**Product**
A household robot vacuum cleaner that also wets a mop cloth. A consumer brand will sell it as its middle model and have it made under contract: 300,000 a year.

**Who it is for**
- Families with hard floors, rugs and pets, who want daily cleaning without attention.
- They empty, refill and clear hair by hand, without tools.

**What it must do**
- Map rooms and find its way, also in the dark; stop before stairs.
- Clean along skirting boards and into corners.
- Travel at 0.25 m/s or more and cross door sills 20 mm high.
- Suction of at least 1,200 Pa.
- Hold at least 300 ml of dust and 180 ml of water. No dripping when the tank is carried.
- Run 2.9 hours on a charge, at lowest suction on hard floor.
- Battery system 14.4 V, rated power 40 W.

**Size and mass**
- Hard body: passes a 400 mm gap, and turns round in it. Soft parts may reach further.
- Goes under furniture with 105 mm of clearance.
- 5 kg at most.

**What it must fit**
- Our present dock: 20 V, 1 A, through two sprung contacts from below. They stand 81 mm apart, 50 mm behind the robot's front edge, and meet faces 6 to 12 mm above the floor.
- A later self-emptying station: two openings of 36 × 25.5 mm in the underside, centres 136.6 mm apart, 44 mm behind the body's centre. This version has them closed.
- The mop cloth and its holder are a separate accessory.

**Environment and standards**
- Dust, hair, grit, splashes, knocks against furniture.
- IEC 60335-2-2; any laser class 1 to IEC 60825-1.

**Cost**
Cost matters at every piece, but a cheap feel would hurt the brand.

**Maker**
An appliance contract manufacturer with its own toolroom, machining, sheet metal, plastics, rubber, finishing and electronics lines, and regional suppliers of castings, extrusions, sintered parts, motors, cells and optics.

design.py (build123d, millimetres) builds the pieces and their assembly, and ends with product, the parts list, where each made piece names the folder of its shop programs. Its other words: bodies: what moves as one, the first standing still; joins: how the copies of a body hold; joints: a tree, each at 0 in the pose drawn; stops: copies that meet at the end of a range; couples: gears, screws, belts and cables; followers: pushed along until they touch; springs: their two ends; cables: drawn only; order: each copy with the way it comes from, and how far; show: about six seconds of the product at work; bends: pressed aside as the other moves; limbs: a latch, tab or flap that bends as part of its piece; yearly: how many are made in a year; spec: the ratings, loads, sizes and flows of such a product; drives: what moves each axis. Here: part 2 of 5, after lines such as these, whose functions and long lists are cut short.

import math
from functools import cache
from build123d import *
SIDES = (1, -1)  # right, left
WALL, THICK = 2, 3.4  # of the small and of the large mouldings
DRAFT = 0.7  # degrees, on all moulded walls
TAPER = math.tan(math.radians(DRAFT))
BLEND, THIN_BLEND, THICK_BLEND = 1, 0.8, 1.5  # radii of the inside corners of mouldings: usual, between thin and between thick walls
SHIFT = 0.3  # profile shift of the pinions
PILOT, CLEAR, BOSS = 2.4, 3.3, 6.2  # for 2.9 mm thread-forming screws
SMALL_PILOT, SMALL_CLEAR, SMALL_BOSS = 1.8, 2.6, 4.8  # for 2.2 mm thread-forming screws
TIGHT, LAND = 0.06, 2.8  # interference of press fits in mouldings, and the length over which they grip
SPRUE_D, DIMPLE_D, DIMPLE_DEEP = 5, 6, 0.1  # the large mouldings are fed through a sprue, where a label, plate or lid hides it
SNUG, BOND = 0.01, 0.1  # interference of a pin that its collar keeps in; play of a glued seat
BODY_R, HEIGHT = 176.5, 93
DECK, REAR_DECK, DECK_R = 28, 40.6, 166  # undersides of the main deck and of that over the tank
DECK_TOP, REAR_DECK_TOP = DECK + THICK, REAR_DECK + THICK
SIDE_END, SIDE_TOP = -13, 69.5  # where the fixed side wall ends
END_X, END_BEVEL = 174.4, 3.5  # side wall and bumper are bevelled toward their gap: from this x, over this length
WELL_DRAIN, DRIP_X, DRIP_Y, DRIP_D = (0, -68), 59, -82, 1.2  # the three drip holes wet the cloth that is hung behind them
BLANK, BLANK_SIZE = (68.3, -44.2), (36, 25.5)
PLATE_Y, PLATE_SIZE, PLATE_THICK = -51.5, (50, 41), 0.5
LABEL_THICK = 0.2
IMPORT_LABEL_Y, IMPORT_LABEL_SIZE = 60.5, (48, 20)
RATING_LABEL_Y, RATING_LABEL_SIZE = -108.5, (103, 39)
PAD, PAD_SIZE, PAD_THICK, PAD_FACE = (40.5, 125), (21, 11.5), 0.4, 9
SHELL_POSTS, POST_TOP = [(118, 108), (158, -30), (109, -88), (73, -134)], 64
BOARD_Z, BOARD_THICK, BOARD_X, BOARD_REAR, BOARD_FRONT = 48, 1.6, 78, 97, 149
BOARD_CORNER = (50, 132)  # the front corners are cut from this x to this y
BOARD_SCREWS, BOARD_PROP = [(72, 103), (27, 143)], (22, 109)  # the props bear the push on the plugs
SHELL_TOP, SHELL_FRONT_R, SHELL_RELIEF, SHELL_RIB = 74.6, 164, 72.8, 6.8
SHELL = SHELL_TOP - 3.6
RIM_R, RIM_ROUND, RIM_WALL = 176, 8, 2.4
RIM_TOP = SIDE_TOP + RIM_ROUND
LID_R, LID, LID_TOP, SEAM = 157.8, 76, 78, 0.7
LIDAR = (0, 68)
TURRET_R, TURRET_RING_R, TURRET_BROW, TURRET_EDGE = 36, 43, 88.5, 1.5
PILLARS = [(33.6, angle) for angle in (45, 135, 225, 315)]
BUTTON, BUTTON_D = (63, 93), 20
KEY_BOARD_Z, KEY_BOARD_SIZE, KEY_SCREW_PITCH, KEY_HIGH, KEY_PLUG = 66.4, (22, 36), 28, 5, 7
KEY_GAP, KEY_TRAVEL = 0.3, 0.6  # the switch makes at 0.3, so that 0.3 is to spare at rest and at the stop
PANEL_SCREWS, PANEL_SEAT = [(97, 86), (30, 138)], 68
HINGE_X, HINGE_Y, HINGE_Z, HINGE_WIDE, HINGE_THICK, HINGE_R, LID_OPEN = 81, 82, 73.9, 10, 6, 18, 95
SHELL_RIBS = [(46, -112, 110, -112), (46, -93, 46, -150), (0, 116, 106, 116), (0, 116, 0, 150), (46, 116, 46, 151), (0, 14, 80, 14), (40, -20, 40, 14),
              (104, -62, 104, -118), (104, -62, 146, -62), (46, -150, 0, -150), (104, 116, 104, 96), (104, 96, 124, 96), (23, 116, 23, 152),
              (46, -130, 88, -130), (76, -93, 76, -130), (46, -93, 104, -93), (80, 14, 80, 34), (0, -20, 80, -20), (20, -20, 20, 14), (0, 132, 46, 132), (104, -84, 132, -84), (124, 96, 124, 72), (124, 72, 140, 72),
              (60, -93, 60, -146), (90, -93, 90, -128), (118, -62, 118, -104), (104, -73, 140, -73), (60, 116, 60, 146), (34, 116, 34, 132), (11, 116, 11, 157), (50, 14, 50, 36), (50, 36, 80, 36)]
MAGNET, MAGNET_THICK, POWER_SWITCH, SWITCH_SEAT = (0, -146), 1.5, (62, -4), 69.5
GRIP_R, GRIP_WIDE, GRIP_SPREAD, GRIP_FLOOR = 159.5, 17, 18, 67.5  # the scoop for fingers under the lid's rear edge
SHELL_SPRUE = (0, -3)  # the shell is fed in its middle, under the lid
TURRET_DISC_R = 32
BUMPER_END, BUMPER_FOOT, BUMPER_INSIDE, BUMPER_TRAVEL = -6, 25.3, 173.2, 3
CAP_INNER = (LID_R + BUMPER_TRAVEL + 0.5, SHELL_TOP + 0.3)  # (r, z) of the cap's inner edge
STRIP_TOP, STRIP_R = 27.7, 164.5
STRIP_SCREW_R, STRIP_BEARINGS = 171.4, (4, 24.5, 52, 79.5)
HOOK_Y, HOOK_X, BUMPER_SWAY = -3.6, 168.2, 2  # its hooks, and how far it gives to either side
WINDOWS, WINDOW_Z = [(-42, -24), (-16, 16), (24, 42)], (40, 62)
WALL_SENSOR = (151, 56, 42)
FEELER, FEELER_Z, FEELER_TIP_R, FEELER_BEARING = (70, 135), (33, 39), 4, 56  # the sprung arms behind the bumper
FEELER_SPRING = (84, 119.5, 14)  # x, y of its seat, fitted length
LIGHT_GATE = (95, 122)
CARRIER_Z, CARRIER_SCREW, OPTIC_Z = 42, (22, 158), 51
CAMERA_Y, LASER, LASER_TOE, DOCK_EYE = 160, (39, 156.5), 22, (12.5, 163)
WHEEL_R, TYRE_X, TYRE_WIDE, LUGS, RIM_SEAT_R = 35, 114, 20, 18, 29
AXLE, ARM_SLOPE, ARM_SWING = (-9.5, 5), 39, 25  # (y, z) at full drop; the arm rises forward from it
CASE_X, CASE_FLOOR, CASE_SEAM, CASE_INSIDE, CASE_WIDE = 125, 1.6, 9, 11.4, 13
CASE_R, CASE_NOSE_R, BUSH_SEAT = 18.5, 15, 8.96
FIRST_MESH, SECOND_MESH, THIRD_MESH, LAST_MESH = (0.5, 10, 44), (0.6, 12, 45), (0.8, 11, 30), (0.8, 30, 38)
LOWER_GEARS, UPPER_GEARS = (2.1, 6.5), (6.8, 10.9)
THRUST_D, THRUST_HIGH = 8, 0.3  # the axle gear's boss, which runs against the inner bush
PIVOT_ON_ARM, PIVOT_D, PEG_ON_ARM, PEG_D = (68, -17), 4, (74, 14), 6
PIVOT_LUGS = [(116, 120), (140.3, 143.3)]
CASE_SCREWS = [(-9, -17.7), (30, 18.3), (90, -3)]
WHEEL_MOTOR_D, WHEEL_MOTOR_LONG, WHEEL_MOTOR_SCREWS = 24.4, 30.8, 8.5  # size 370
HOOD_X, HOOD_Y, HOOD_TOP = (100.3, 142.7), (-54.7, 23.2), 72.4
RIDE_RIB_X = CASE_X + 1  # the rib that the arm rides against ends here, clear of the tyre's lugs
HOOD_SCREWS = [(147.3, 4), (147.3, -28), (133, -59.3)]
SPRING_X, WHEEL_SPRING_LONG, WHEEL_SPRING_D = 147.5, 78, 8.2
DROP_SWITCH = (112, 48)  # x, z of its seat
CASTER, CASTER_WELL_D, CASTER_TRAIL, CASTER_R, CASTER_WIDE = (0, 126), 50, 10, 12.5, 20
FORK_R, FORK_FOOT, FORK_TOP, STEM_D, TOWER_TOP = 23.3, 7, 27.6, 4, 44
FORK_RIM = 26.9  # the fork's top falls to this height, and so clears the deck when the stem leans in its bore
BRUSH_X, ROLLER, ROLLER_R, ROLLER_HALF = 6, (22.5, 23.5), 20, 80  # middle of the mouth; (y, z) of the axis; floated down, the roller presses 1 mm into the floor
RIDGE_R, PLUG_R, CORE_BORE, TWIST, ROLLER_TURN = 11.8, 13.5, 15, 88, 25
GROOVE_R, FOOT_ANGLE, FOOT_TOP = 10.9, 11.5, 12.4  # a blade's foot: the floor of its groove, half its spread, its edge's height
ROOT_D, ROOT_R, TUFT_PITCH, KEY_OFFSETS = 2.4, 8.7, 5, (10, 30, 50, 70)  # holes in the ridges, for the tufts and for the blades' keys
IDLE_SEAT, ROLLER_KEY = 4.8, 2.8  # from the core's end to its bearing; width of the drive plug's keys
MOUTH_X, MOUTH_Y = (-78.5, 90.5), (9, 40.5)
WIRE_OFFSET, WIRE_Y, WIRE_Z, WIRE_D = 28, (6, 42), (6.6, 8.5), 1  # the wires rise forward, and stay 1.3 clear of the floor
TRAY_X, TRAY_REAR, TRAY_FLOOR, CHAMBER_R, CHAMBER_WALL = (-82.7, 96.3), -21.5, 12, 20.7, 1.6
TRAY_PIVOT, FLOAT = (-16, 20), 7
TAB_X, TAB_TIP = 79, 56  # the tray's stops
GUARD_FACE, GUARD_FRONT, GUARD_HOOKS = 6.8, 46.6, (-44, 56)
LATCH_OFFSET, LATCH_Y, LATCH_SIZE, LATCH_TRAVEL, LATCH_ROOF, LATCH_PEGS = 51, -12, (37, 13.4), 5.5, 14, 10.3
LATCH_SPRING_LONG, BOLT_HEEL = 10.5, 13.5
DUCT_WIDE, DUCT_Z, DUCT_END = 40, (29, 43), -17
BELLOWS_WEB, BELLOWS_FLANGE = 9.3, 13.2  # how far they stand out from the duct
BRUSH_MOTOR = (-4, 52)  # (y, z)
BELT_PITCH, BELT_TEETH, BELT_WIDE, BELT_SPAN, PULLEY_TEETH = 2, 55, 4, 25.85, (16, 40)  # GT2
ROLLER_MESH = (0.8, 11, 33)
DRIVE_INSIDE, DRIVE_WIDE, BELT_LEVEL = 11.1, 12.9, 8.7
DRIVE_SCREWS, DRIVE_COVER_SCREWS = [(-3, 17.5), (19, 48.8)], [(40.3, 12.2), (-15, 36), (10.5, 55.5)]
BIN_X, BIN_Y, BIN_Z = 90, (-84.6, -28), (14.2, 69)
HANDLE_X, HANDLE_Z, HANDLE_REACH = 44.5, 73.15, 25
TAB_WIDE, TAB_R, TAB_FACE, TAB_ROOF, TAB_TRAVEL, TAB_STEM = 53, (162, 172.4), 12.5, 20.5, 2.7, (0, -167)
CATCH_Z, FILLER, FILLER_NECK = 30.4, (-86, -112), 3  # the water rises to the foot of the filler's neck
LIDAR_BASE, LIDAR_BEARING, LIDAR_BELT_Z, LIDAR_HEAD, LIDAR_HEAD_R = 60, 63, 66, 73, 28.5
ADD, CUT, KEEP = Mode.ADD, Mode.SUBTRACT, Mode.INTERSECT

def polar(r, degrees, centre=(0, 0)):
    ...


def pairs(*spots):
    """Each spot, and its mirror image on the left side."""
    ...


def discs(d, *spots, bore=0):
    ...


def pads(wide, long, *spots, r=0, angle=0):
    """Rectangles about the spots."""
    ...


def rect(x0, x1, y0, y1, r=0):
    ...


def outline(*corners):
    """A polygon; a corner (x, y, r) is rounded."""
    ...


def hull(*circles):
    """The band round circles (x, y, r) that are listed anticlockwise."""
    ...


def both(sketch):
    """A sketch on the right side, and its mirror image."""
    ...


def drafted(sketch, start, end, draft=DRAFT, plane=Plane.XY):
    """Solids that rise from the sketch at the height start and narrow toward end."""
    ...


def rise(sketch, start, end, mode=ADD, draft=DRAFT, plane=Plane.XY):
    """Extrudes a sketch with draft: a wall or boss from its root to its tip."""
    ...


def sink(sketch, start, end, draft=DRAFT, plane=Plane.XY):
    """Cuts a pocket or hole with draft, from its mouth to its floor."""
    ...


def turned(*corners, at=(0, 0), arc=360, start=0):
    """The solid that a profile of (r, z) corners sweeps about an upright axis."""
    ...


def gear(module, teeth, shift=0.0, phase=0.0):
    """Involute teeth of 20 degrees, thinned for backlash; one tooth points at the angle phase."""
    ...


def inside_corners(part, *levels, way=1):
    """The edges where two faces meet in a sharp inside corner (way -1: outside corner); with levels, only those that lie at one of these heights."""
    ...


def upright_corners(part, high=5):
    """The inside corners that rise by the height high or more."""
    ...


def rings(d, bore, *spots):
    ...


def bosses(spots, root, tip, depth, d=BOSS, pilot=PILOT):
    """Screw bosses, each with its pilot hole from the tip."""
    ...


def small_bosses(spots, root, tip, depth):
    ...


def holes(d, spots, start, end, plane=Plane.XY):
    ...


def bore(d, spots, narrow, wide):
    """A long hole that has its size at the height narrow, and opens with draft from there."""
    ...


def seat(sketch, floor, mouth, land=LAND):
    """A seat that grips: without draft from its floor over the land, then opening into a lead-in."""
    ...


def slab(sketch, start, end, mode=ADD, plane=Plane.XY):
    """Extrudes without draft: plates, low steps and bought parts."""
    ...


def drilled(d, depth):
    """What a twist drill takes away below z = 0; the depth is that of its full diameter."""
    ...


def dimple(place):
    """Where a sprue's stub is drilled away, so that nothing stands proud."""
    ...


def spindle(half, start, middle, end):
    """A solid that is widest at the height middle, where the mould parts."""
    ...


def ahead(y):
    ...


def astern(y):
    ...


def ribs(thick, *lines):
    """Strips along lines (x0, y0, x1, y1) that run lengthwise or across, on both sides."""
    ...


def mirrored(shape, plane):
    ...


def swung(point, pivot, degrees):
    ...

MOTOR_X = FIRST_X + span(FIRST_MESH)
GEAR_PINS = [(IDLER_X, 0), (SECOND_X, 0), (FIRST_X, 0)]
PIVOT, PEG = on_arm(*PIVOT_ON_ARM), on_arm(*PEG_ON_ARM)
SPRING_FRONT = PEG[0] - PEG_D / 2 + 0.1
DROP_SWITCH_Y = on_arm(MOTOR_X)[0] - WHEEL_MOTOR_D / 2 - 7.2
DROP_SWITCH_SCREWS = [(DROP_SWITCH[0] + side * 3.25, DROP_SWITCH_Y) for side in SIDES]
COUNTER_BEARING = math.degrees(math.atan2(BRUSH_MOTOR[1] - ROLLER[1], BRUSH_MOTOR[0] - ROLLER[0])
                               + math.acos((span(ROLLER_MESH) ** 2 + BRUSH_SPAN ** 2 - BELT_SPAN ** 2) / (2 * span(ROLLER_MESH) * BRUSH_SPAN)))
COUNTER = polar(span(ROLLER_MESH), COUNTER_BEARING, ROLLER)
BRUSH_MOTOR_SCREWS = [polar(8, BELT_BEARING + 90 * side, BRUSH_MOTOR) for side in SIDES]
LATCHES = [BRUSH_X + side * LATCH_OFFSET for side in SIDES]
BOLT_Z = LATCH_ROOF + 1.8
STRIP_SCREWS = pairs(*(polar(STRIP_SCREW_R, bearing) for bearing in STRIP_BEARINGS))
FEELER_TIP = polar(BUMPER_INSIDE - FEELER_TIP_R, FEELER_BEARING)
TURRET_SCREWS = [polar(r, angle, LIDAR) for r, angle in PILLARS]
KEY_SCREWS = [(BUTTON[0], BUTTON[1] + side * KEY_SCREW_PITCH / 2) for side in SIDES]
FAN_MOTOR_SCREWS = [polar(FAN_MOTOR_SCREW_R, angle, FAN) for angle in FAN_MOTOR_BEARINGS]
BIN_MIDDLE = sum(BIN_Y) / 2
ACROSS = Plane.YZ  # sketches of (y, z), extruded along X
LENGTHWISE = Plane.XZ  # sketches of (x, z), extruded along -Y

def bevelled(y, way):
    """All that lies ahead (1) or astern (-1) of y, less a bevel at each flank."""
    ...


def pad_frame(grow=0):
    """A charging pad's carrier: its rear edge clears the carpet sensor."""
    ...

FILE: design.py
def make_port_blank():
    """Closes a port that the self-emptying version uses."""
    wide, long = BLANK_SIZE
    with BuildPart() as blank:
        slab(pads(wide - 0.7, long - 0.7, r=2.7), 0, 0.8)
        slab(pads(wide - 2 * BOND, long - 2 * BOND, r=3), 0.8, 3)
        slab(pads(wide + 3, long + 3, r=4), 3, 4)
        slab(pads(wide - 4, long - 4, r=1.5), WALL, 4, CUT)
    return blank.part


def plate_plan():
    notch = WELL_DRAIN[1] - PLATE_Y
    return pads(*PLATE_SIZE, r=2.5) - (discs(6, (0, notch)) + rect(-3, 3, notch - 8, notch))


def make_belly_plate():
    with BuildPart() as plate:
        slab(plate_plan(), 0, PLATE_THICK)
    return plate.part


def make_import_label():
    with BuildPart() as label:
        slab(pads(*IMPORT_LABEL_SIZE, r=2), 0, LABEL_THICK)
    return label.part


def make_rating_label():
    with BuildPart() as label:
        slab(pads(*RATING_LABEL_SIZE, r=4), 0, LABEL_THICK)
    return label.part


PAD_LEG = (4, 6.5, 0.5)  # width, height and inner radius of a pad's two legs


def pad_plan():
    x, y = PAD_SIZE[0] / 2, PAD_SIZE[1] / 2
    return pads(2 * x, 2 * y, r=1.5) - discs(27, (0, -y - 9.8))


def make_charging_pad():
    wide, high, bend = PAD_LEG
    edge = PAD_SIZE[1] / 2
    with BuildPart() as pad:
        slab(pad_plan(), 0, PAD_THICK)
        leg = outline((edge - 1, 0), (edge + 0.3 + bend + PAD_THICK, 0, bend + PAD_THICK), (edge + 0.3 + bend + PAD_THICK, high),
                      (edge + 0.3 + bend, high), (edge + 0.3 + bend, PAD_THICK, bend), (edge - 1, PAD_THICK))
        for side in SIDES:
            slab(leg, side * 3.5, side * (3.5 + wide), plane=ACROSS)
    return pad.part


def make_pad_carrier():
    wide, high, bend = PAD_LEG
    top, slot = DECK - PAD_FACE, PAD_SIZE[1] / 2 + 0.3 + bend + PAD_THICK / 2
    with BuildPart() as carrier:
        rise(pad_frame(), 0, top)
        chamfer(carrier.edges().group_by(Axis.Z)[-1], 0.5)  # it clears the blend of the caster's well
        rise(rect(-11.7, 11.7, -5.2, 7.2, 1.5), 2.2, top, CUT, -DRAFT)
        bosses([(0, 0)], 2.2, top, 16)
        spots = pairs((3.5 + wide / 2, slot))
        slab(pads(wide + BOND, PAD_THICK + BOND, *spots), 0, 2.2, CUT)
        slab(pads(wide + 0.4, 1.4, *[(x, y - 0.3) for x, y in spots]), 0, bend + 0.1, CUT)
    return carrier.part


# ---------------------------------------------------------------- top shell, lid, turret and boards
def rim_section(inner, foot):
    """The rounded white rim: from the side wall over the top to the radius inner, where it comes down to the height foot."""
    return [(RIM_R, SIDE_TOP), (RIM_R, RIM_TOP, RIM_ROUND - 0.01), (inner, RIM_TOP, 0.8), (inner, foot), (inner + RIM_WALL, foot),
            (inner + RIM_WALL, RIM_TOP - RIM_WALL), (RIM_R - RIM_WALL, RIM_TOP - RIM_WALL, RIM_ROUND - RIM_WALL - 0.01), (RIM_R - RIM_WALL, SIDE_TOP)]


def grip_plan(grow=0):
    with BuildSketch() as plan:
        with BuildLine() as middle:
            CenterArc((0, 0), GRIP_R, -90 - GRIP_SPREAD / 2, GRIP_SPREAD)
        SlotArc(middle.edge(), GRIP_WIDE + 2 * grow)
    return plan.sketch


def make_top_shell():
    tongue_y, tongue_half = BIN_Y[1] + 1.15, DUCT_WIDE / 2 + BELLOWS_WEB + 1
    with BuildPart() as shell:
        add(turned(*rim_section(LID_R + SEAM, SHELL_TOP), start=90))
        slab(bevelled(SIDE_END, -1), SIDE_TOP, RIM_TOP, KEEP)
        rise(discs(2 * (LID_R + SEAM + RIM_WALL)) + (discs(2 * SHELL_FRONT_R) & ahead(SIDE_END)), SHELL_TOP, SHELL)
        slab(both(rect(HOOD_X[0] - 1, HOOD_X[1] + 1, HOOD_Y[0] + 14, HOOD_Y[1] + 1, 3)) + discs(7, *FAN_MOTOR_SCREWS), SHELL, SHELL_RELIEF, CUT)
        rise(ribs(2.6, *SHELL_RIBS) + (rings(2 * (LID_R + SEAM + RIM_WALL) - 0.4, 2 * LID_R) - rect(-200, 200, 24, 60)), SHELL, SHELL - SHELL_RIB)
        slab(discs(BOSS + 0.4, *pairs(SHELL_POSTS[1])) - discs(2 * LID_R + 4), SHELL, RIM_TOP - RIM_WALL)
        bosses(pairs(*SHELL_POSTS), SHELL, POST_TOP, 8.4)
        holes(2 * LIDAR_HEAD_R + 4, [LIDAR], SHELL, SHELL_TOP)
        holes(SMALL_CLEAR, TURRET_SCREWS, SHELL, SHELL_TOP)
        slab(rect(-BIN_X - 2.6, BIN_X + 2.6, BIN_Y[0] - 3.6, tongue_y, 4), SHELL, SHELL_TOP, CUT)
        slab(discs(2 * DIMPLE_D, SHELL_SPRUE), SHELL - 1, SHELL)
        dimple(Pos(*SHELL_SPRUE, SHELL_TOP))
        # a tongue closes the well's wall over the duct, and backs the upper side of the bellows' flange
        rise(rect(BRUSH_X - tongue_half, BRUSH_X + tongue_half, tongue_y, tongue_y + 2.6), SHELL, DUCT_Z[1] + BELLOWS_WEB + 0.7)
        rise(pads(2, 5, *[(BRUSH_X + k * DUCT_WIDE / 2, tongue_y + 4) for k in (-1, 0, 1)]), SHELL, DUCT_Z[1] + BELLOWS_FLANGE)
        # scoop for the fingers
        rise(grip_plan(WALL), SHELL_TOP, GRIP_FLOOR - WALL)
        slab(grip_plan(WALL) - discs(2 * (LID_R + SEAM + 1)), SHELL_TOP, RIM_TOP - 1)
        sink(grip_plan(), RIM_TOP, GRIP_FLOOR)
        # start button and its board
        holes(12, [BUTTON], SHELL, SHELL_TOP)
        holes(BUTTON_D + 3.6, [BUTTON], LID - 1.1 - KEY_GAP - KEY_TRAVEL, SHELL_TOP)
        small_bosses(KEY_SCREWS, SHELL, KEY_BOARD_Z + BOARD_THICK, 5.6)
        # cups for the front panel's screws
        rise(discs(9, *pairs(*PANEL_SCREWS)), SHELL, PANEL_SEAT)
        sink(discs(5.6, *pairs(*PANEL_SCREWS)), SHELL_TOP, PANEL_SEAT + 1.8)
        holes(SMALL_CLEAR, pairs(*PANEL_SCREWS), PANEL_SEAT, SHELL)
        # troughs and slots for the lid's hinges
        slab(pads(HINGE_WIDE + 14, 7.6, *pairs((HINGE_X, HINGE_Y))), HINGE_Z - 3.7, SHELL)
        slab(pads(HINGE_WIDE + 10, 4, *pairs((HINGE_X, HINGE_Y))), HINGE_Z - 1.95, SHELL_TOP, CUT)
        slab(both(rect(HINGE_X - HINGE_WIDE / 2 - 0.3, HINGE_X + HINGE_WIDE / 2 + 0.3, HINGE_Y - HINGE_R - HINGE_THICK / 2 - 1, HINGE_Y + 6)), 60, SHELL_TOP, CUT)
        # pockets for the power switch and the lid's magnet
        rise(pads(25.6, 19.6, POWER_SWITCH, r=3.8), SHELL, SWITCH_SEAT - 1.8)
        sink(pads(22, 16, POWER_SWITCH, r=2), SHELL_TOP, SWITCH_SEAT)
        slab(pads(13.5, 8.5, POWER_SWITCH), SWITCH_SEAT - 1.8, SWITCH_SEAT, CUT)
        holes(6.1, [MAGNET], SHELL_TOP - MAGNET_THICK, SHELL_TOP)
    return shell.part


def top_disc(keep):
    """The white top, on one side of the seam beside the turret."""
    with BuildPart() as disc:
        add(turned((0, LID), (LID_R - 1.4, LID), (LID_R - 1.4, SHELL_TOP), (LID_R, SHELL_TOP), (LID_R, LID_TOP, 1), (0, LID_TOP)))
        slab(keep - discs(2 * TURRET_RING_R + 1, LIDAR), SHELL_TOP, LID_TOP, KEEP)
    return disc.part


def make_front_panel():
    with BuildPart() as panel:
        add(top_disc(ahead(LIDAR[1] + SEAM / 2)))
        reliefs = discs(2 * TURRET_RING_R + 1, LIDAR) + discs(BUTTON_D + 4, BUTTON) + pads(HINGE_WIDE + 11, 24, *pairs((HINGE_X, HINGE_Y - 5)))
        slab((discs(2 * LID_R - 1) & ahead(LIDAR[1] + SEAM / 2)) - reliefs, SHELL_TOP + 0.2, LID)
        small_bosses(pairs(*PANEL_SCREWS), SHELL_TOP + 0.2, PANEL_SEAT + 1.8, 6)
        holes(BUTTON_D + 0.6, [BUTTON], LID, LID_TOP)
    return panel.part


def make_lid():
    with BuildPart() as lid:
        add(top_disc(astern(LIDAR[1] - SEAM / 2)))
        handle, feet = rect(-HANDLE_X - 7, HANDLE_X + 7, BIN_MIDDLE - 6, BIN_Y[1], 3), pads(HINGE_WIDE + 0.2, 32, *pairs((HINGE_X, HINGE_Y - HINGE_R + 2.9)))
        slab((discs(2 * LID_R - 1) & astern(LIDAR[1] - SEAM / 2)) - discs(2 * TURRET_RING_R + 1, LIDAR) - handle - feet, SHELL_TOP + 0.2, LID)
        holes(6.1, [MAGNET], SHELL_TOP, SHELL_TOP + 0.2 + MAGNET_THICK)
    return lid.part


def make_lid_hinge():
    """A gooseneck of I-section that lifts the lid clear of the front panel. It is drawn in (y, z) about its own axis."""
    under, spoke, outer = LID - HINGE_Z, 180 + LID_OPEN, HINGE_R + HINGE_THICK / 2

    def section(inset, root):
        near, far = inset - 2.05, HINGE_THICK - 2.05 - inset
        neck = rings(2 * (outer - inset), 2 * (outer - HINGE_THICK + inset)) & outline((0, 0), (0, under - inset), (-30, under - inset), (-30, -30), polar(31, spoke))
        return neck + (Rot(0, 0, spoke) * outline((root, near), (30, near), (30, far), (10, far), (root, near + 4.1 - 2 * inset + root / 5)) & discs(2 * (outer - inset)))

    with BuildPart() as hinge:
        add(spindle(section(0, 0) + discs(4.1) + rect(-HINGE_R - 13, -HINGE_R, under - 1.2, under), -HINGE_WIDE / 2, 0, HINGE_WIDE / 2))
        for side in SIDES:
            sink(section(1.6, 4), side * HINGE_WIDE / 2, side * 1.4)
        add(spindle(discs(3.8), -HINGE_WIDE / 2 - 4.5, 0, HINGE_WIDE / 2 + 4.5))
    return hinge.part


def make_start_button():
    foot = KEY_BOARD_Z + BOARD_THICK + KEY_HIGH + KEY_GAP
    with BuildPart() as button:
        add(turned((0, foot), (1.6, foot), (1.6, LID + 0.2), (BUTTON_D / 2 - 1.5, LID + 0.2),
                   (BUTTON_D / 2 - 1.5, LID - 1.1), (BUTTON_D / 2 + 1.5, LID - 1.1), (BUTTON_D / 2 + 1.5, LID), (BUTTON_D / 2, LID),
                   (BUTTON_D / 2, LID_TOP, 0.6), (0, LID_TOP)))
    return button.part


@cache
def turret_skin():
    return turned((0, SHELL_TOP), (TURRET_R + 0.7, SHELL_TOP), (TURRET_R + 0.7, RIM_TOP), (TURRET_R, TURRET_BROW), (0, TURRET_BROW))


def make_turret_cover():
    spots = [polar(r, angle) for r, angle in PILLARS]
    with BuildPart() as turret:
        for spot, (r, angle) in zip(spots, PILLARS):
            rise(discs(5.2, spot) + pads(5, 5.2, polar(r + 2.5, angle), angle=angle), HEIGHT - WALL, SHELL_TOP)
        add(turret_skin().fuse(Solid.make_cylinder(TURRET_R - 1, 4, Plane.XY.offset(TURRET_BROW))), mode=KEEP)
        add(turned((0, HEIGHT - WALL), (TURRET_R - WALL, HEIGHT - WALL), (TURRET_R - WALL, TURRET_BROW), (TURRET_R, TURRET_BROW), (TURRET_R - 0.08, HEIGHT, TURRET_EDGE), (0, HEIGHT)))
        add(turned((TURRET_R + 0.7, SHELL_TOP), (TURRET_RING_R, SHELL_TOP), (TURRET_RING_R, RIM_TOP, 1.2), (TURRET_R + 0.7, RIM_TOP)))
        sink(discs(SMALL_PILOT, *spots), SHELL_TOP, SHELL_TOP + 8, draft=0.5)
        slab(rings(2 * TURRET_DISC_R + 1.4, 2 * TURRET_DISC_R), HEIGHT - 0.3, HEIGHT, CUT)  # the seam round its top
    return turret.part


def make_key_board():
    with BuildPart() as board:
        slab(pads(*KEY_BOARD_SIZE, r=2), 0, BOARD_THICK)
        holes(2.7, [(0, side * KEY_SCREW_PITCH / 2) for side in SIDES], 0, BOARD_THICK)
    return board.part


BOARD_OUTLINE = [(-BOARD_X, BOARD_REAR), (BOARD_X, BOARD_REAR), (BOARD_X, BOARD_CORNER[1]), (BOARD_CORNER[0], BOARD_FRONT),
                 (-BOARD_CORNER[0], BOARD_FRONT), (-BOARD_X, BOARD_CORNER[1])]


def make_main_board():
    with BuildPart() as board:
        slab(outline(*BOARD_OUTLINE), 0, BOARD_THICK)
        holes(3.2, pairs(*BOARD_SCREWS), 0, BOARD_THICK)
    return board.part


# ---------------------------------------------------------------- bumper and obstacle module
def bumper_inside(z):
    return BUMPER_INSIDE + (z - STRIP_TOP) * TAPER


def bumper_windows():
    """What the front slide leaves: the openings for the camera and the two line lasers."""
    return [solid for x0, x1 in WINDOWS for solid in drafted(rect(x0, x1, *WINDOW_Z, 3), -BODY_R - 1, -160, plane=LENGTHWISE)]


def wall_sensor_window():
    return drafted(pads(12, 7, WALL_SENSOR[1:], r=2), 170, 155, plane=ACROSS)


def bumper_skin():
    return turned((0, BUMPER_FOOT), (BODY_R - 1, BUMPER_FOOT), (BODY_R, STRIP_TOP - 0.8), (BODY_R, STRIP_TOP), (RIM_R, SIDE_TOP), (0, SIDE_TOP), start=-90)


def bumper_room():
    return turned((0, BUMPER_FOOT), (BUMPER_INSIDE, BUMPER_FOOT), (BUMPER_INSIDE, STRIP_TOP), (bumper_inside(SIDE_TOP), SIDE_TOP), (0, SIDE_TOP), start=-90)


def make_bumper():
    with BuildPart() as bumper:
        add(bumper_skin())
        add(bumper_room(), mode=CUT)
        add(spindle(bevelled(BUMPER_END, 1), 20, STRIP_TOP, 80), mode=KEEP)
        for bearing in STRIP_BEARINGS:
            rise(both(hull((*polar(STRIP_SCREW_R, bearing), SMALL_BOSS / 2), (*polar(BUMPER_INSIDE, bearing), 1.6))), STRIP_TOP, 35.5)
        sink(discs(SMALL_PILOT, *STRIP_SCREWS), STRIP_TOP, 35.5, draft=0.5)
        rise(both(rect(HOOK_X, END_X - 0.2, BUMPER_END, HOOK_Y)), STRIP_TOP, 50)  # hooks that stop it going forward
        add([*bumper_windows(), *wall_sensor_window()], mode=CUT)
    return bumper.part


def make_bumper_cap():
    with BuildPart() as cap:
        add(turned(*rim_section(*CAP_INNER), start=-90))
        lip = bumper_inside(SIDE_TOP - 2) - 0.05  # it locates the cap for welding
        add(turned((lip - 1.1, SIDE_TOP - 2), (lip - 0.05, SIDE_TOP - 2), (lip, SIDE_TOP), (lip + 0.5, SIDE_TOP), (lip + 0.5, SIDE_TOP + 1), (lip - 1.2, SIDE_TOP + 4.5), start=-90))
        slab(bevelled(BUMPER_END, 1), 60, RIM_TOP, KEEP)
        slab(rings(335, 324.4) & rect(-31, 31, 0, 200), RIM_TOP - 0.5, RIM_TOP + 0.4)  # the raised brow over the obstacle module
    return cap.part


def make_bumper_strip():
    with BuildPart() as strip:
        slab(rings(2 * BUMPER_INSIDE - 0.5, 2 * STRIP_R) & ahead(BUMPER_END + 0.3), BUMPER_FOOT, STRIP_TOP)
        notches = Sketch() + [hull((*polar(STRIP_SCREW_R, bearing), 1.2), (*polar(BODY_R, bearing), 1.2)) for bearing in STRIP_BEARINGS]
        slab(both(notches), BUMPER_FOOT, STRIP_TOP, CUT)
    return strip.part

def make_bumper_window():
    """Drawn lying on its back: z points forward from the middle of the body."""
    low, high = WINDOW_Z[0] - 3, WINDOW_Z[1] + 3
    shell = turned((bumper_inside(low) - 1.5, low), (bumper_inside(low), low), (bumper_inside(high), high), (bumper_inside(high) - 1.5, high), arc=40, start=70)
    with BuildPart() as pane:
        add(Rot(90, 0, 0) * shell)
        slab(rect(-46, 46, -low - 0.1, -high + 0.1, 2), 160, BODY_R, KEEP)
    return pane.part


def make_bumper_arm():
    """Drawn about its pivot and its middle plane; turned over, it serves on the left."""
    tip, half = (FEELER_TIP[0] - FEELER[0], FEELER_TIP[1] - FEELER[1]), (FEELER_Z[1] - FEELER_Z[0]) / 2
    heel, vane = (FEELER_SPRING[0] - FEELER[0], FEELER_SPRING[1] + FEELER_SPRING[2] - FEELER[1]), LIGHT_GATE[0] + 0.9 - FEELER[0]
    plan = discs(9) + discs(2 * FEELER_TIP_R, tip) + hull((0, 0, 1.6), (*tip, 1.6)) + rect(heel[0] - 3, heel[0] + 3, heel[1], heel[1] + 4)
    with BuildPart() as arm:
        slab(plan + rect(vane - 0.7, vane + 0.7, LIGHT_GATE[1] + 1 - FEELER[1], tip[1] - 2), -half, half)
        holes(5.9, [(0, 0)], -half, half)
        holes(4.4, [tip], -half, half)
        slab(pads(3, 3, (heel[0], heel[1] + 3), r=0.6), -half, half, CUT)
        slab(discs(3.6, (heel[0], 0)), -heel[1], -heel[1] + 2.5, plane=LENGTHWISE)
    return arm.part


def laser_place(side):
    """The line lasers toe in, so that their fans cross ahead of the camera."""
    return Pos(side * LASER[0], LASER[1], OPTIC_Z) * Rot(0, 0, side * LASER_TOE) * Rot(-90, 0, 0)


def make_sensor_carrier():
    top = CARRIER_Z + WALL
    with BuildPart() as carrier:
        slab(discs(336) & rect(-47, 47, BOARD_FRONT + 1, 200), CARRIER_Z, top)
        rise(pads(17, 13, (0, CAMERA_Y)), top, OPTIC_Z - 4.5)
        slab(pads(14 + BOND, 10 + BOND, (0, CAMERA_Y)), top, OPTIC_Z, CUT)
        for side in SIDES:
            spot = (side * LASER[0], LASER[1])
            for along in (-3, 3):
                rise(pads(10, 2.4, polar(along, 90 + side * LASER_TOE, spot), angle=side * LASER_TOE), top, OPTIC_Z)
            add(laser_place(side) * Solid.make_cylinder(3.53, 12, Plane.XY.offset(-6)), mode=CUT)
        holes(CLEAR, pairs(CARRIER_SCREW), CARRIER_Z, top)
    return carrier.part


# ---------------------------------------------------------------- drive wheels
# Pieces of the arm are drawn about the axle: x toward the motor, z outboard from the case's inner face.
def case_plan(inset=0):
    return hull((0, 0, CASE_R - inset), (MOTOR_X, 0, CASE_NOSE_R - inset))


def case_outline():
    return case_plan() + discs(5.2, *CASE_SCREWS) + discs(8, PIVOT_ON_ARM)


@cache
def make_right_gear_case():
    with BuildPart() as case:
        rise(case_outline(), CASE_SEAM, 0)
        sink(case_plan(1.7), CASE_SEAM, CASE_FLOOR)
        rise(discs(12.6), 0, -4.2)  # seat of the inner bush
        fillet(inside_corners(case.part, 0, CASE_FLOOR), THIN_BLEND)
        rise(discs(7.6, PIVOT_ON_ARM), 0, -4.7)
        bore(PIVOT_D + 0.1, [PIVOT_ON_ARM], -4.7, CASE_SEAM)
        seat(discs(BUSH_SEAT), CASE_FLOOR - 5, CASE_FLOOR, 4.4)
        holes(7, [(0, 0)], -4.2, CASE_FLOOR)
        holes(2 - SNUG, GEAR_PINS, 0, CASE_FLOOR)
        holes(6.6, [(MOTOR_X, 0)], 0, CASE_FLOOR)
        holes(2.8, [(MOTOR_X, side * WHEEL_MOTOR_SCREWS) for side in SIDES], 0, CASE_FLOOR)
        sink(discs(SMALL_PILOT, *CASE_SCREWS), CASE_SEAM, 1.5, draft=0.5)
    return case.part


def make_left_gear_case():
    return mirrored(make_right_gear_case(), Plane.XZ)


@cache
def make_right_gear_lid():
    with BuildPart() as lid:
        rise(case_outline() + discs(PEG_D + 2.6, PEG_ON_ARM), CASE_SEAM, CASE_WIDE)
        slab(case_plan(1.7) - discs(PEG_D + 2.4, PEG_ON_ARM), CASE_SEAM, CASE_INSIDE, CUT)
        fillet(inside_corners(lid.part, CASE_INSIDE), THIN_BLEND)
        slab(discs(7, PIVOT_ON_ARM), CASE_WIDE, CASE_WIDE + 2)
        bore(PIVOT_D + 0.1, [PIVOT_ON_ARM], CASE_WIDE + 2, CASE_SEAM)
        rise(discs(PEG_D, PEG_ON_ARM), CASE_WIDE, SPRING_X - CASE_X + 4)  # the spring pulls on this peg; it is the drop stop too
        sink(discs(2.8, PEG_ON_ARM), CASE_SEAM, CASE_WIDE + 6)
        rise(discs(12.6), CASE_INSIDE, UPPER_GEARS[0])  # seat of the outer bush
        seat(discs(BUSH_SEAT), UPPER_GEARS[0] + 5, UPPER_GEARS[0], 4.4)
        rise(discs(4, GEAR_PINS[0]), CASE_INSIDE, LOWER_GEARS[1] + 0.1)
        slab(discs(4.6, *GEAR_PINS[1:]), UPPER_GEARS[1] + 0.2, CASE_INSIDE)
        bore(2.1, GEAR_PINS, 12.1, LOWER_GEARS[1])
        bore(SMALL_CLEAR, CASE_SCREWS, CASE_WIDE, CASE_SEAM)
    return lid.part


def make_left_gear_lid():
    return mirrored(make_right_gear_lid(), Plane.XZ)


def driver(mesh, phase):
    return gear(mesh[0], mesh[1], SHIFT, phase)


def driven(mesh, phase):
    """A wheel that turns a gap toward the bearing phase."""
    return gear(mesh[0], mesh[2], -SHIFT, phase + 180 / mesh[2])


def make_motor_pinion():
    with BuildPart() as pinion:
        slab(driver(FIRST_MESH, 180), *LOWER_GEARS)
        holes(2 - TIGHT / 2, [(0, 0)], *LOWER_GEARS)  # 1.5% of strain; the shaft's knurl carries the torque
    return pinion.part


def make_first_gear():
    low, high = LOWER_GEARS
    with BuildPart() as wheel:
        slab(driven(FIRST_MESH, 0), low, high - 0.4)
        slab(driver(SECOND_MESH, 180), high - 0.4, UPPER_GEARS[1])
        slab(rings(17, 6), low, low + 2.2, CUT)
        holes(2.2, [(0, 0)], low, UPPER_GEARS[1])
    return wheel.part


def make_second_gear():
    low, high = UPPER_GEARS
    with BuildPart() as wheel:
        slab(driven(SECOND_MESH, 0), low, high)
        slab(driver(THIRD_MESH, 180), LOWER_GEARS[0], low)
        slab(rings(21.5, 6), high - 2.2, high, CUT)
        holes(2.2, [(0, 0)], LOWER_GEARS[0], high)
    return wheel.part


def make_idler_gear():
    low, high = LOWER_GEARS
    with BuildPart() as wheel:
        slab(driven(THIRD_MESH, 0), low, high)
        slab(rings(17.5, 6), high - 2.4, high, CUT)
        holes(2.2, [(0, 0)], low, high)
    return wheel.part


def make_axle_gear():
    low, high = LOWER_GEARS
    with BuildPart() as wheel:
        slab(gear(LAST_MESH[0], LAST_MESH[2], SHIFT), low, high)
        slab(rings(25, 10), high - 2.4, high, CUT)
        slab(discs(THRUST_D), low - THRUST_HIGH, low)
        holes(5 - 2 * TIGHT, [(0, 0)], low - THRUST_HIGH, high)
    return wheel.part


AXLE_STEPS = (-18, -5, 11.6)  # wheel end, shoulder, outer end; both seats are knurled
AXLE_PROFILE = [(0, AXLE_STEPS[0]), (1.9, AXLE_STEPS[0]), (2.25, AXLE_STEPS[0] + 0.6), (2.25, AXLE_STEPS[1]), (2.48, AXLE_STEPS[1] + 0.5), (2.48, AXLE_STEPS[2] - 0.4),
                (2.1, AXLE_STEPS[2]), (0, AXLE_STEPS[2])]


def make_wheel_axle():
    with BuildPart() as axle:
        add(turned(*AXLE_PROFILE))
    return axle.part


def collar_pin(d, low, high, collar):
    """Profile of a gear's pin: its collar lies on the case's floor, and the cover shuts in its other end."""
    r, seat = d / 2, LOWER_GEARS[0] - 0.1
    return [(0, low), (r - 0.2, low), (r, low + 0.2), (r, CASE_FLOOR), (collar / 2, CASE_FLOOR), (collar / 2, seat), (r, seat), (r, high - 0.2), (r - 0.2, high), (0, high)]


GEAR_PIN_PROFILE, COUNTER_PIN_PROFILE = collar_pin(2, 0, 12, 3.4), collar_pin(3, 0, 12.8, 4.6)
# The arm's pivot goes in from the inboard side, and an E-clip DIN 6799 3.2 keeps it; z is X.
PIVOT_ENDS, PIVOT_GROOVE = (PIVOT_LUGS[0][0], 145.1), (PIVOT_LUGS[1][1] + 0.1, PIVOT_LUGS[1][1] + 0.8)
PIVOT_BLANK = [(0, PIVOT_ENDS[0] - 1), (2.9, PIVOT_ENDS[0] - 1), (2.9, PIVOT_ENDS[0]), (PIVOT_D / 2, PIVOT_ENDS[0]), (PIVOT_D / 2, PIVOT_ENDS[1] - 0.3),
               (PIVOT_D / 2 - 0.3, PIVOT_ENDS[1]), (0, PIVOT_ENDS[1])]


def make_gear_pin():
    with BuildPart() as part:
        add(turned(*GEAR_PIN_PROFILE))
    return part.part


def make_counter_pin():
    with BuildPart() as part:
        add(turned(*COUNTER_PIN_PROFILE))
    return part.part


def make_arm_pivot():
    with BuildPart() as part:
        add(turned(*PIVOT_BLANK))
        slab(rings(PIVOT_D + 1, 3.2), *PIVOT_GROOVE, CUT)
    return part.part


@cache
def hub_skin():
    half = TYRE_WIDE / 2 - 0.3
    with BuildPart() as skin:
        add(turned((0, -half + 0.8), (RIM_SEAT_R - 3.5, -half + 0.8), (RIM_SEAT_R - 2.5, -half), (RIM_SEAT_R - 0.15, -half), (RIM_SEAT_R, -1.5), (RIM_SEAT_R, 1.5), (RIM_SEAT_R - 0.15, half), (0, half)))
        slab(discs(2 * RIM_SEAT_R + 1.6) & (Sketch() + [pads(80, 9, angle=angle) for angle in range(0, 180, 30)]), -1.5, 1.5)  # twelve teeth key the tyre
    return skin.solids()[0]


def make_wheel_hub():
    floor, shift = -TYRE_WIDE / 2 + 3.9, CASE_X - TYRE_X
    room, spokes = rings(2 * RIM_SEAT_R - 5.8, 9.4), 4  # between rim and boss; height of the six spokes
    with BuildSketch() as cells:
        add(room - [pads(2 * RIM_SEAT_R, 1.3, angle=angle) for angle in (0, 60, 120)])
        fillet(cells.vertices(), BLEND + 0.3)
    with BuildPart() as hub:
        add(hub_skin())
        rise(room, spokes, TYRE_WIDE / 2, CUT, -DRAFT)
        holes(10, [(0, 0)], shift - 4.5, TYRE_WIDE / 2)
        sink(cells.sketch, spokes, floor)
        fillet(inside_corners(hub.part, floor), BLEND)
        seat(discs(4.5 - TIGHT), AXLE_STEPS[0] + shift, AXLE_STEPS[1] + shift, 7)
        holes(5.2, [(0, 0)], AXLE_STEPS[1] + shift, shift)
    return hub.part


def make_tyre():
    half, base = TYRE_WIDE / 2, WHEEL_R - 2
    with BuildPart() as tyre:
        add(turned((RIM_SEAT_R - 0.5, -half + 0.3), (base - 0.2, -half + 0.3), (base, -2.9), (WHEEL_R - 0.9, -2.9), (WHEEL_R - 0.9, -1.2), (WHEEL_R, -1), (WHEEL_R, 1),
                   (WHEEL_R - 0.9, 1.2), (WHEEL_R - 0.9, 2.9), (base, 2.9), (base - 0.2, half - 0.3), (RIM_SEAT_R - 0.5, half - 0.3)))
        for side in SIDES:  # two rows of lugs, half a pitch apart
            lug = turned((base - 2, side * 2.9), (WHEEL_R, side * 2.9), (WHEEL_R - 0.3, side * (half - 0.8)), (WHEEL_R - 1.1, side * half), (base - 2, side * half), arc=12)
            add([Rot(0, 0, 360 / LUGS * (k + side / 4)) * lug for k in range(LUGS)])
        add(hub_skin(), mode=CUT)
    return tyre.part


@cache
def hood_skin():
    """The wheel cover before it is hollowed: a hood over the wheel, and a step for the drop switch."""
    with BuildPart() as skin:
        rise(rect(*HOOD_X, *HOOD_Y, 3), DECK_TOP, HOOD_TOP)
        slab(outline((HOOD_Y[0] - 1, 53), (HOOD_Y[0] + 18, HOOD_TOP + 1), (HOOD_Y[0] - 1, HOOD_TOP + 1)), *HOOD_X, CUT, ACROSS)
        rise(rect(HOOD_X[0] + 2, 123, HOOD_Y[1] - 2, DROP_SWITCH_Y + 4.8, 1), DECK_TOP, DROP_SWITCH[1])
    return skin.part


def arm_gate():
    """What lies behind the opening for the arm, whose edge leans 3 degrees: the halves of the mould meet on it."""
    foot, top = HOOD_Y[1] - 0.1, HOOD_TOP + 1
    return drafted(outline((foot - 6, DECK_TOP), (foot, DECK_TOP), (foot - 2.4, top), (foot - 6, top)), 122, HOOD_X[1] + 1, 0, ACROSS)[0]


@cache
def make_right_wheel_cover():
    axle = swung(AXLE, PIVOT, -ARM_SWING)
    slope = math.radians(ARM_SLOPE - ARM_SWING) - math.asin((CASE_R - CASE_NOSE_R) / MOTOR_X)
    anchor = SPRING_FRONT - WHEEL_SPRING_LONG
    with BuildPart() as room:
        rise(rect(HOOD_X[0] + 2.2, HOOD_X[1] - 2.2, HOOD_Y[0] + 2.2, HOOD_Y[1] - 2.2, BLEND + 0.7), DECK_TOP, HOOD_TOP - 1.7)
        slab(outline((HOOD_Y[0] + 1, 52.2), (HOOD_Y[0] + 20, HOOD_TOP + 0.2), (HOOD_Y[0] + 1, HOOD_TOP + 0.2)), *HOOD_X, CUT, ACROSS)
        rise(rect(123.4, HOOD_X[1] - 2.2, HOOD_Y[1] - 6, HOOD_Y[1] + 2), DECK_TOP, HOOD_TOP - 1.7)  # the arm comes out here
        rise(rect(HOOD_X[0] + 4, 121, HOOD_Y[1] - 4, DROP_SWITCH_Y + 2.8, BLEND + 0.3), DECK_TOP, DROP_SWITCH[1] - 1.8)
    with BuildPart() as cover:
        add(hood_skin())
        add(room.part, mode=CUT)
        rise(rect(RIDE_RIB_X, HOOD_X[1] - 2, axle[0] - 2.4, axle[0] + 0.2), HOOD_TOP - 1.7, axle[1] + CASE_R / math.cos(slope))  # the arm rides against this rib
        fillet([edge for edge in upright_corners(cover.part) if abs(edge.center().Y - axle[0]) < 3], THICK_BLEND)
        fillet([edge for edge in inside_corners(cover.part) if edge.center().Z > DROP_SWITCH[1] + 1] + inside_corners(cover.part, DROP_SWITCH[1] - 1.8), BLEND)
        with BuildPart(mode=CUT):
            rise(rect(123.3, HOOD_X[1], HOOD_Y[1] - 4, HOOD_Y[1] + 1), DECK_TOP, HOOD_TOP, draft=-DRAFT)
            add(arm_gate(), mode=CUT)
        rise(rect(HOOD_X[1] - 2.2, HOOD_X[1] + 0.7, HOOD_Y[1] - 4, SPRING_FRONT - 0.1 + (PEG[1] - DECK_TOP) * TAPER), DECK_TOP, PEG[1] + 4)  # drop stop
        rise(rect(HOOD_X[1] - 1.5, SPRING_X + 3, anchor - 2.8, anchor + (PEG[1] - DECK_TOP) * TAPER), DECK_TOP, PEG[1] + 4)  # the spring hooks round this finger
        fillet([edge for edge in upright_corners(cover.part, 25) if edge.center().Y < 0], BLEND)
        sink(pads(1.7, 6, (SPRING_X - 3.45, anchor - 1)), PEG[1] + 4, PEG[1] - 0.5)
        for x, y in HOOD_SCREWS:
            root = (min(x, HOOD_X[1] - 0.5), max(y, HOOD_Y[0] + 0.5))
            slab((discs(7.2, (x, y)) + pads(7.2, 7.2, root)) - rect(HOOD_X[0] + 1, HOOD_X[1] - 1, HOOD_Y[0] + 1, HOOD_Y[1]), DECK_TOP, DECK_TOP + WALL)
        holes(CLEAR, HOOD_SCREWS, DECK_TOP, DECK_TOP + WALL)
        rise(discs(4.2, *DROP_SWITCH_SCREWS), DROP_SWITCH[1] - 1.8, DROP_SWITCH[1] - 5)
        sink(discs(1.5, *DROP_SWITCH_SCREWS), DROP_SWITCH[1], DROP_SWITCH[1] - 5, draft=0.5)
    return cover.part


def make_left_wheel_cover():
    return mirrored(make_right_wheel_cover(), Plane.YZ)


def coil(outer, wire, long):
    """The room that a coil spring takes as fitted."""
    with BuildPart() as spring:
        slab(rings(outer, outer - 2 * wire), 0, long)
    return spring.part


# outside diameter, wire and fitted length of each spring
WHEEL_SPRING, BUMPER_SPRING = (WHEEL_SPRING_D, 1, WHEEL_SPRING_LONG), (5, 0.4, FEELER_SPRING[2])
LATCH_SPRING, TAB_SPRING = (3.4, 0.35, LATCH_SPRING_LONG), (7.6, 0.6, CATCH_Z - 2.4 - TAB_FACE - WALL)


def make_wheel_spring():
    return coil(*WHEEL_SPRING)


def make_bumper_spring():
    return coil(*BUMPER_SPRING)


def make_latch_spring():
    return coil(*LATCH_SPRING)


def make_tab_spring():
    return coil(*TAB_SPRING)


# ---------------------------------------------------------------- caster, drawn about its swivel
@cache
def fork_skin():
    return turned((0, FORK_FOOT), (15.5, FORK_FOOT, 3), (FORK_R - 0.3, 16, 12), (FORK_R, FORK_RIM), (6.5, FORK_TOP), (0, FORK_TOP))


def make_caster_fork():
    half, roof = CASTER_WIDE / 2 + 0.6, 2 * CASTER_R + 0.7
    pocket = lambda grow: outline((-3.6 - grow, -half - grow, 7 + grow), (30, -half - grow), (30, half + grow), (-3.6 - grow, half + grow, 7 + grow))
    with BuildPart() as hollow:
        add(turned((0, FORK_FOOT + 1.9), (14.6, FORK_FOOT + 1.9, 2), (FORK_R - 2.2, 16.8, 10), (FORK_R - 1.9, FORK_TOP), (0, FORK_TOP)))
        rise(pocket(2.2) + discs(9) + rect(CASTER_TRAIL + 4.5, 40, -40, 40), 0, FORK_TOP, CUT)
        rise(rect(CASTER_TRAIL - 3.2, 40, -40, 40), 0, CASTER_R + 3.2, CUT)  # solid round the axle
    with BuildPart() as fork:
        add(fork_skin())
        add(hollow.part, mode=CUT)
        sink(pocket(0), FORK_FOOT, roof)
        rise(discs(8.6), FORK_TOP, 33.9)
        holes(STEM_D - 2 * TIGHT, [(0, 0)], roof, 33.9)
        sink(pads(2.3, 2 * half + 7, (CASTER_TRAIL, 0)), FORK_FOOT, CASTER_R)
        holes(3 - TIGHT, [(CASTER_TRAIL, CASTER_R)], -30, 30, LENGTHWISE)
    return fork.part


def make_caster_roller():
    half = CASTER_WIDE / 2
    with BuildPart() as roller:
        with BuildSketch(Plane.XZ):
            with BuildLine():
                ThreePointArc((9.3, -half), (CASTER_R, 0), (9.3, half))
                Polyline((9.3, half), (7.6, half), (7.4, 1.2), (3.6, 1.2), (3.4, half), (1.66, half), (1.55, 0), (1.66, -half), (3.4, -half), (3.6, -1.2), (7.4, -1.2), (7.6, -half), (9.3, -half))
            make_face()
        revolve(axis=Axis.Z)
    return roller.part


STEM_ENDS, RING_GROOVE = (25.8, TOWER_TOP + 2.6), (TOWER_TOP + 0.05, TOWER_TOP + 1.3)


CASTER_AXLE_PROFILE = [(0, 0), (1.2, 0), (1.5, 0.3), (1.5, 27.7), (1.2, 28), (0, 28)]  # knurled at the end that goes in last


def make_caster_axle():
    with BuildPart() as axle:
        add(turned(*CASTER_AXLE_PROFILE))
    return axle.part


def make_caster_stem():
    (foot, top), (low, high), r = STEM_ENDS, RING_GROOVE, STEM_D / 2
    with BuildPart() as stem:  # the groove is deep enough for the ring to close into it
        add(turned((0, foot), (r - 0.3, foot), (r, foot + 0.3), (r, low), (1.35, low), (1.35, high), (r, high), (r, top - 0.3), (r - 0.3, top), (0, top)))
    return stem.part


def make_caster_ring():
    """A split ring that closes as it passes the tower's bore, so that the caster clicks in and pulls out by hand."""
    with BuildPart() as ring:
        add(turned((1.6, 0), (1.85, 0), (2.3, 0.35), (2.3, 0.7), (1.85, 1.2), (1.6, 1.2)))
        slab(rect(0, 3, -1.15, 1.15), 0, 1.2, CUT)
    return ring.part


# ---------------------------------------------------------------- main brush
def chamber(r, front_foot):
    """Section of the roller's chamber: a half round on two skirts."""
    y, z = ROLLER
    return (discs(2 * r, ROLLER) & rect(y - 40, y + 40, z, z + 40)) + outline((y - r - 0.2, TRAY_FLOOR), (y + r + front_foot, TRAY_FLOOR), (y + r, z), (y - r, z))


def duct_bore():
    return drafted(pads(DUCT_WIDE, DUCT_Z[1] - DUCT_Z[0], (BRUSH_X, sum(DUCT_Z) / 2), r=3), -DUCT_END + 1, -ROLLER[0] + 3, plane=LENGTHWISE)


def latch_pocket(side, grow=0):
    return pads(LATCH_SIZE[0] + LATCH_TRAVEL + 2 * grow, LATCH_SIZE[1] + 0.6 + 2 * grow, (BRUSH_X + side * (LATCH_OFFSET - LATCH_TRAVEL / 2), LATCH_Y), r=2.8 + grow)


def seat_relief():
    """A chamfer for the blend at the foot of the drive case's bearing seat."""
    return drafted(discs(21.2, ROLLER), TRAY_X[0], TRAY_X[0] + 0.8, 45, ACROSS)[0]


def make_brush_tray():
    (left, right), (y, z), floor = TRAY_X, ROLLER, TRAY_FLOOR + WALL
    front = y + CHAMBER_R + CHAMBER_WALL
    with BuildPart() as tray:
        slab(chamber(CHAMBER_R + CHAMBER_WALL, -0.2), left, right, plane=ACROSS)
        slab(rect(left, right, TRAY_REAR, y), TRAY_FLOOR, floor)
        rise(rect(BRUSH_X - DUCT_WIDE / 2 - 2.4, BRUSH_X + DUCT_WIDE / 2 + 2.4, DUCT_END - 0.3, y, 1), floor, DUCT_Z[1] + WALL)
        fillet([edge for edge in inside_corners(tray.part) if edge.center().Y < y - 5], THIN_BLEND)
        rise(rect(right - 2.6, right + 1, TRAY_REAR, y - 10), floor, TRAY_PIVOT[1] + 5)  # cheek for the right pivot
        for spot, root in zip(DRIVE_SCREWS, (floor, z + CHAMBER_R)):
            rise(rect(left - 1, left + 9.5, spot[0] - 3, spot[0] + 3.2), root, spot[1] + 3)
        slab(outline((left, TRAY_FLOOR), (right, TRAY_FLOOR), (right - 48 * TAPER, TRAY_FLOOR + 48), (left, TRAY_FLOOR + 48)), -60, 40, KEEP, LENGTHWISE)
        slab(discs(4, TRAY_PIVOT), right - 1, 99.8, plane=ACROSS)
        rise(pads(3, TAB_TIP - front + 1.5, *pairs((TAB_X, (TAB_TIP + front - 1.5) / 2))), z, DECK)  # float stops
        for x in GUARD_HOOKS:
            slab(rect(x - 7.5, x + 7.5, front - 0.5, 48.9) - rect(x - 5.3, x + 5.3, front + 0.1, GUARD_FRONT + 0.3), z, z + WALL)
        for side, x in zip(SIDES, LATCHES):  # windows for the latches, and the ledges that their bolts ride on
            slab(latch_pocket(side, 1.9), TRAY_FLOOR, floor, CUT)
            slab(pads(2.4, 12, (x + side * 22.2, LATCH_Y)), floor, BOLT_Z - 0.1)
        with BuildPart(mode=CUT) as room:
            slab(chamber(CHAMBER_R, 0.2), left, right, plane=ACROSS)
            rise(rect(left + 3.4, right - 1.6, -40, 60), TRAY_FLOOR, 50, KEEP)
            fillet([edge for edge in room.edges() if edge.center().Z > TRAY_FLOOR + 1 and abs((edge % 0).X) < 0.5], THIN_BLEND)
            rise(rect(MOUTH_X[1] + 0.5, right + 1, y - 8.4, y + 8.4), z + CHAMBER_R, TRAY_FLOOR, CUT)
        sink(rect(MOUTH_X[1], right - 1.6, y - 6.2, y + 6.2), TRAY_FLOOR, z + 6.1)  # seat of the idle cap
        slab(discs(20, ROLLER) + outline((y - 10.2, TRAY_FLOOR), (y + 10.2, TRAY_FLOOR), (y + 10, z), (y - 10, z)), left, left + 4, CUT, ACROSS)
        sink(rect(BRUSH_X - DUCT_WIDE / 2, BRUSH_X + DUCT_WIDE / 2, DUCT_END + WALL, y - CHAMBER_R - CHAMBER_WALL, THICK_BLEND), TRAY_FLOOR, DUCT_Z[0] - WALL)
        fillet(inside_corners(tray.part, DUCT_Z[0] - WALL), BLEND)
        add(seat_relief(), mode=CUT)
        add(duct_bore(), mode=CUT)
        sink(discs(PILOT, *DRIVE_SCREWS), left, left + 8.6, 0.5, ACROSS)
    return tray.part


# The drive case and what turns in it are drawn in (y, z); their own z is X, counted from the tray's left face.
def drive_plan(inset=0):
    plan = outline((TRAY_REAR, 12, 3), (-15.5, 7.3, 3), (26, 7.3), (45, 8.4, 3), (45, 27, 6), (22, 54, 8), (6, 65, 8), (-13, 65, 8), (TRAY_REAR, 50, 8))
    return Face(plan.face().outer_wire().offset_2d(-inset)) if inset else plan


def make_drive_case():
    with BuildPart() as case:
        rise(drive_plan(), -DRIVE_INSIDE, 0)
        sink(drive_plan(1.7), -DRIVE_INSIDE, -CASE_FLOOR)
        rise(discs(19.6, ROLLER), 0, 4.4)  # seat of the ball bearing 688
        fillet(inside_corners(case.part), THIN_BLEND)
        small_bosses(DRIVE_COVER_SCREWS, -CASE_FLOOR, -DRIVE_INSIDE + 1.8, 7)
        seat(discs(16 - TIGHT, ROLLER), 3.4, -CASE_FLOOR)
        holes(13.5, [ROLLER], 3.4, 4.4)
        holes(3 - SNUG, [COUNTER], 0, -CASE_FLOOR)
        holes(10.1, [BRUSH_MOTOR], 0, -CASE_FLOOR)
        holes(2.8, BRUSH_MOTOR_SCREWS, 0, -CASE_FLOOR)
        holes(CLEAR, DRIVE_SCREWS, 0, -CASE_FLOOR)
    return case.part


def make_drive_cover():
    with BuildPart() as cover:
        slab(drive_plan(), -DRIVE_WIDE, -DRIVE_INSIDE)
        slab((drive_plan(1.85) - drive_plan(2.85)) + (discs(7.4, *DRIVE_COVER_SCREWS) & drive_plan(1.85)), -DRIVE_INSIDE, -DRIVE_INSIDE + 1.8)
        holes(4.7, DRIVE_COVER_SCREWS, -DRIVE_WIDE, -DRIVE_INSIDE)
        holes(SMALL_CLEAR, DRIVE_COVER_SCREWS, -DRIVE_INSIDE, -DRIVE_INSIDE + 1.8)
        slab(discs(7, TRAY_PIVOT, COUNTER), -DRIVE_WIDE - 1.2, -DRIVE_WIDE)
        holes(3.06, [COUNTER], -DRIVE_INSIDE, -DRIVE_WIDE)
        slab(discs(4, TRAY_PIVOT), -99.8 - TRAY_X[0], -DRIVE_WIDE)
    return cover.part


def pulley_r(teeth):
    return teeth * BELT_PITCH / (2 * math.pi)


def pulley(teeth):
    """GT2 pulley: its lands lie 0.254 under the pitch line, its grooves are 0.76 deep."""
    r = pulley_r(teeth) - 0.254
    return discs(2 * r) - [face for k in range(teeth) for face in hull((*polar(r - 0.2, 360 * k / teeth), 0.56), (*polar(r + 0.5, 360 * k / teeth), 0.75)).faces()]


def make_motor_pulley():
    low, high = -BELT_LEVEL - BELT_WIDE / 2 - 0.1, -BELT_LEVEL + BELT_WIDE / 2 + 0.1
    with BuildPart() as wheel:
        slab(pulley(PULLEY_TEETH[0]), low, high)
        slab(discs(12.4), high, high + 1)
        slab(discs(6), high + 1, -2.6)
        holes(2.3 - TIGHT / 2, [(0, 0)], low, -2.6)
    return wheel.part


def make_counter_pulley():
    low, high = -BELT_LEVEL - BELT_WIDE / 2 - 0.1, -BELT_LEVEL + BELT_WIDE / 2 + 0.3
    with BuildPart() as wheel:
        slab(pulley(PULLEY_TEETH[1]), low, high)
        slab(driver(ROLLER_MESH, COUNTER_BEARING + 180), high, -LOWER_GEARS[0])
        slab(rings(20, 7), low, low + 2.4, CUT)
        holes(3.2, [(0, 0)], low, -LOWER_GEARS[0])
    return wheel.part


DRIVE_SQUARE = 5.5


def make_roller_gear():
    with BuildPart() as wheel:
        slab(driven(ROLLER_MESH, COUNTER_BEARING), -6.1, -LOWER_GEARS[0])
        slab(rings(21, 9), -6.1, -4, CUT)
        slab(discs(9.6), -LOWER_GEARS[0], -CASE_FLOOR)
        slab(discs(8 + TIGHT), -CASE_FLOOR, 3.4)
        rise(pads(DRIVE_SQUARE, DRIVE_SQUARE), 3.4, 10.4)
        sink(discs(3), -6.1, 6)
    return wheel.part


def belt_path(grow):
    return hull((0, 0, pulley_r(PULLEY_TEETH[0]) + grow), (BELT_SPAN, 0, pulley_r(PULLEY_TEETH[1]) + grow))


# The roller's pieces are drawn along X about its middle.
def chevron(section, half=ROLLER_HALF):
    """A section in (y, z) that winds back from the middle toward both ends."""
    face = section.face().moved(ACROSS.location)
    right = Solid.extrude_linear_with_rotation(face, (0, 0, 0), (half, 0, 0), -TWIST * half / ROLLER_HALF)
    return right.fuse(right.mirror(Plane.YZ))


def on_ridge(x, turn):
    """A place on the roller's axis whose z points out through the ridge that lies at the angle turn in the middle."""
    return Pos(x, 0, 0) * Rot(turn - TWIST * abs(x) / ROLLER_HALF - 90, 0, 0)


# Tufts stand on two ridges, with a gap at each of the guard's wires; the blades are keyed into the other two.
TUFT_OFFSETS = [x for x in range(WIRE_OFFSET % TUFT_PITCH, ROLLER_HALF, TUFT_PITCH) if x != WIRE_OFFSET]
TUFT_PLACES = [on_ridge(side * x, turn) for turn in (90, 270) for side in SIDES for x in TUFT_OFFSETS]
key_places = lambda turn: [on_ridge(side * x, turn) for side in SIDES for x in KEY_OFFSETS]
ROOT_PLACES = TUFT_PLACES + key_places(0) + key_places(180)
GROOVE = [polar(RIDGE_R, -FOOT_ANGLE), polar(GROOVE_R, -5), polar(GROOVE_R, 5), polar(RIDGE_R, FOOT_ANGLE)]


def root_hole():
    return Pos(0, 0, RIDGE_R - 2.5) * drilled(ROOT_D, RIDGE_R - 2.5 - ROOT_R)


def roller_bore(side):
    """Half of the core's hollow, with two keyways under the blades' ridges at its mouth."""
    keyways = drafted(pads(ROLLER_KEY + 0.2, CORE_BORE + 2.8), side * ROLLER_HALF, side * (ROLLER_HALF - 5.5), plane=ACROSS)[0]
    hollow = drafted(discs(CORE_BORE), side * ROLLER_HALF, side * 1, 0.5, ACROSS)[0]
    return hollow.fillet(BLEND, hollow.edges().filter_by_position(Axis.X, -2, 2)).fuse(keyways).clean()
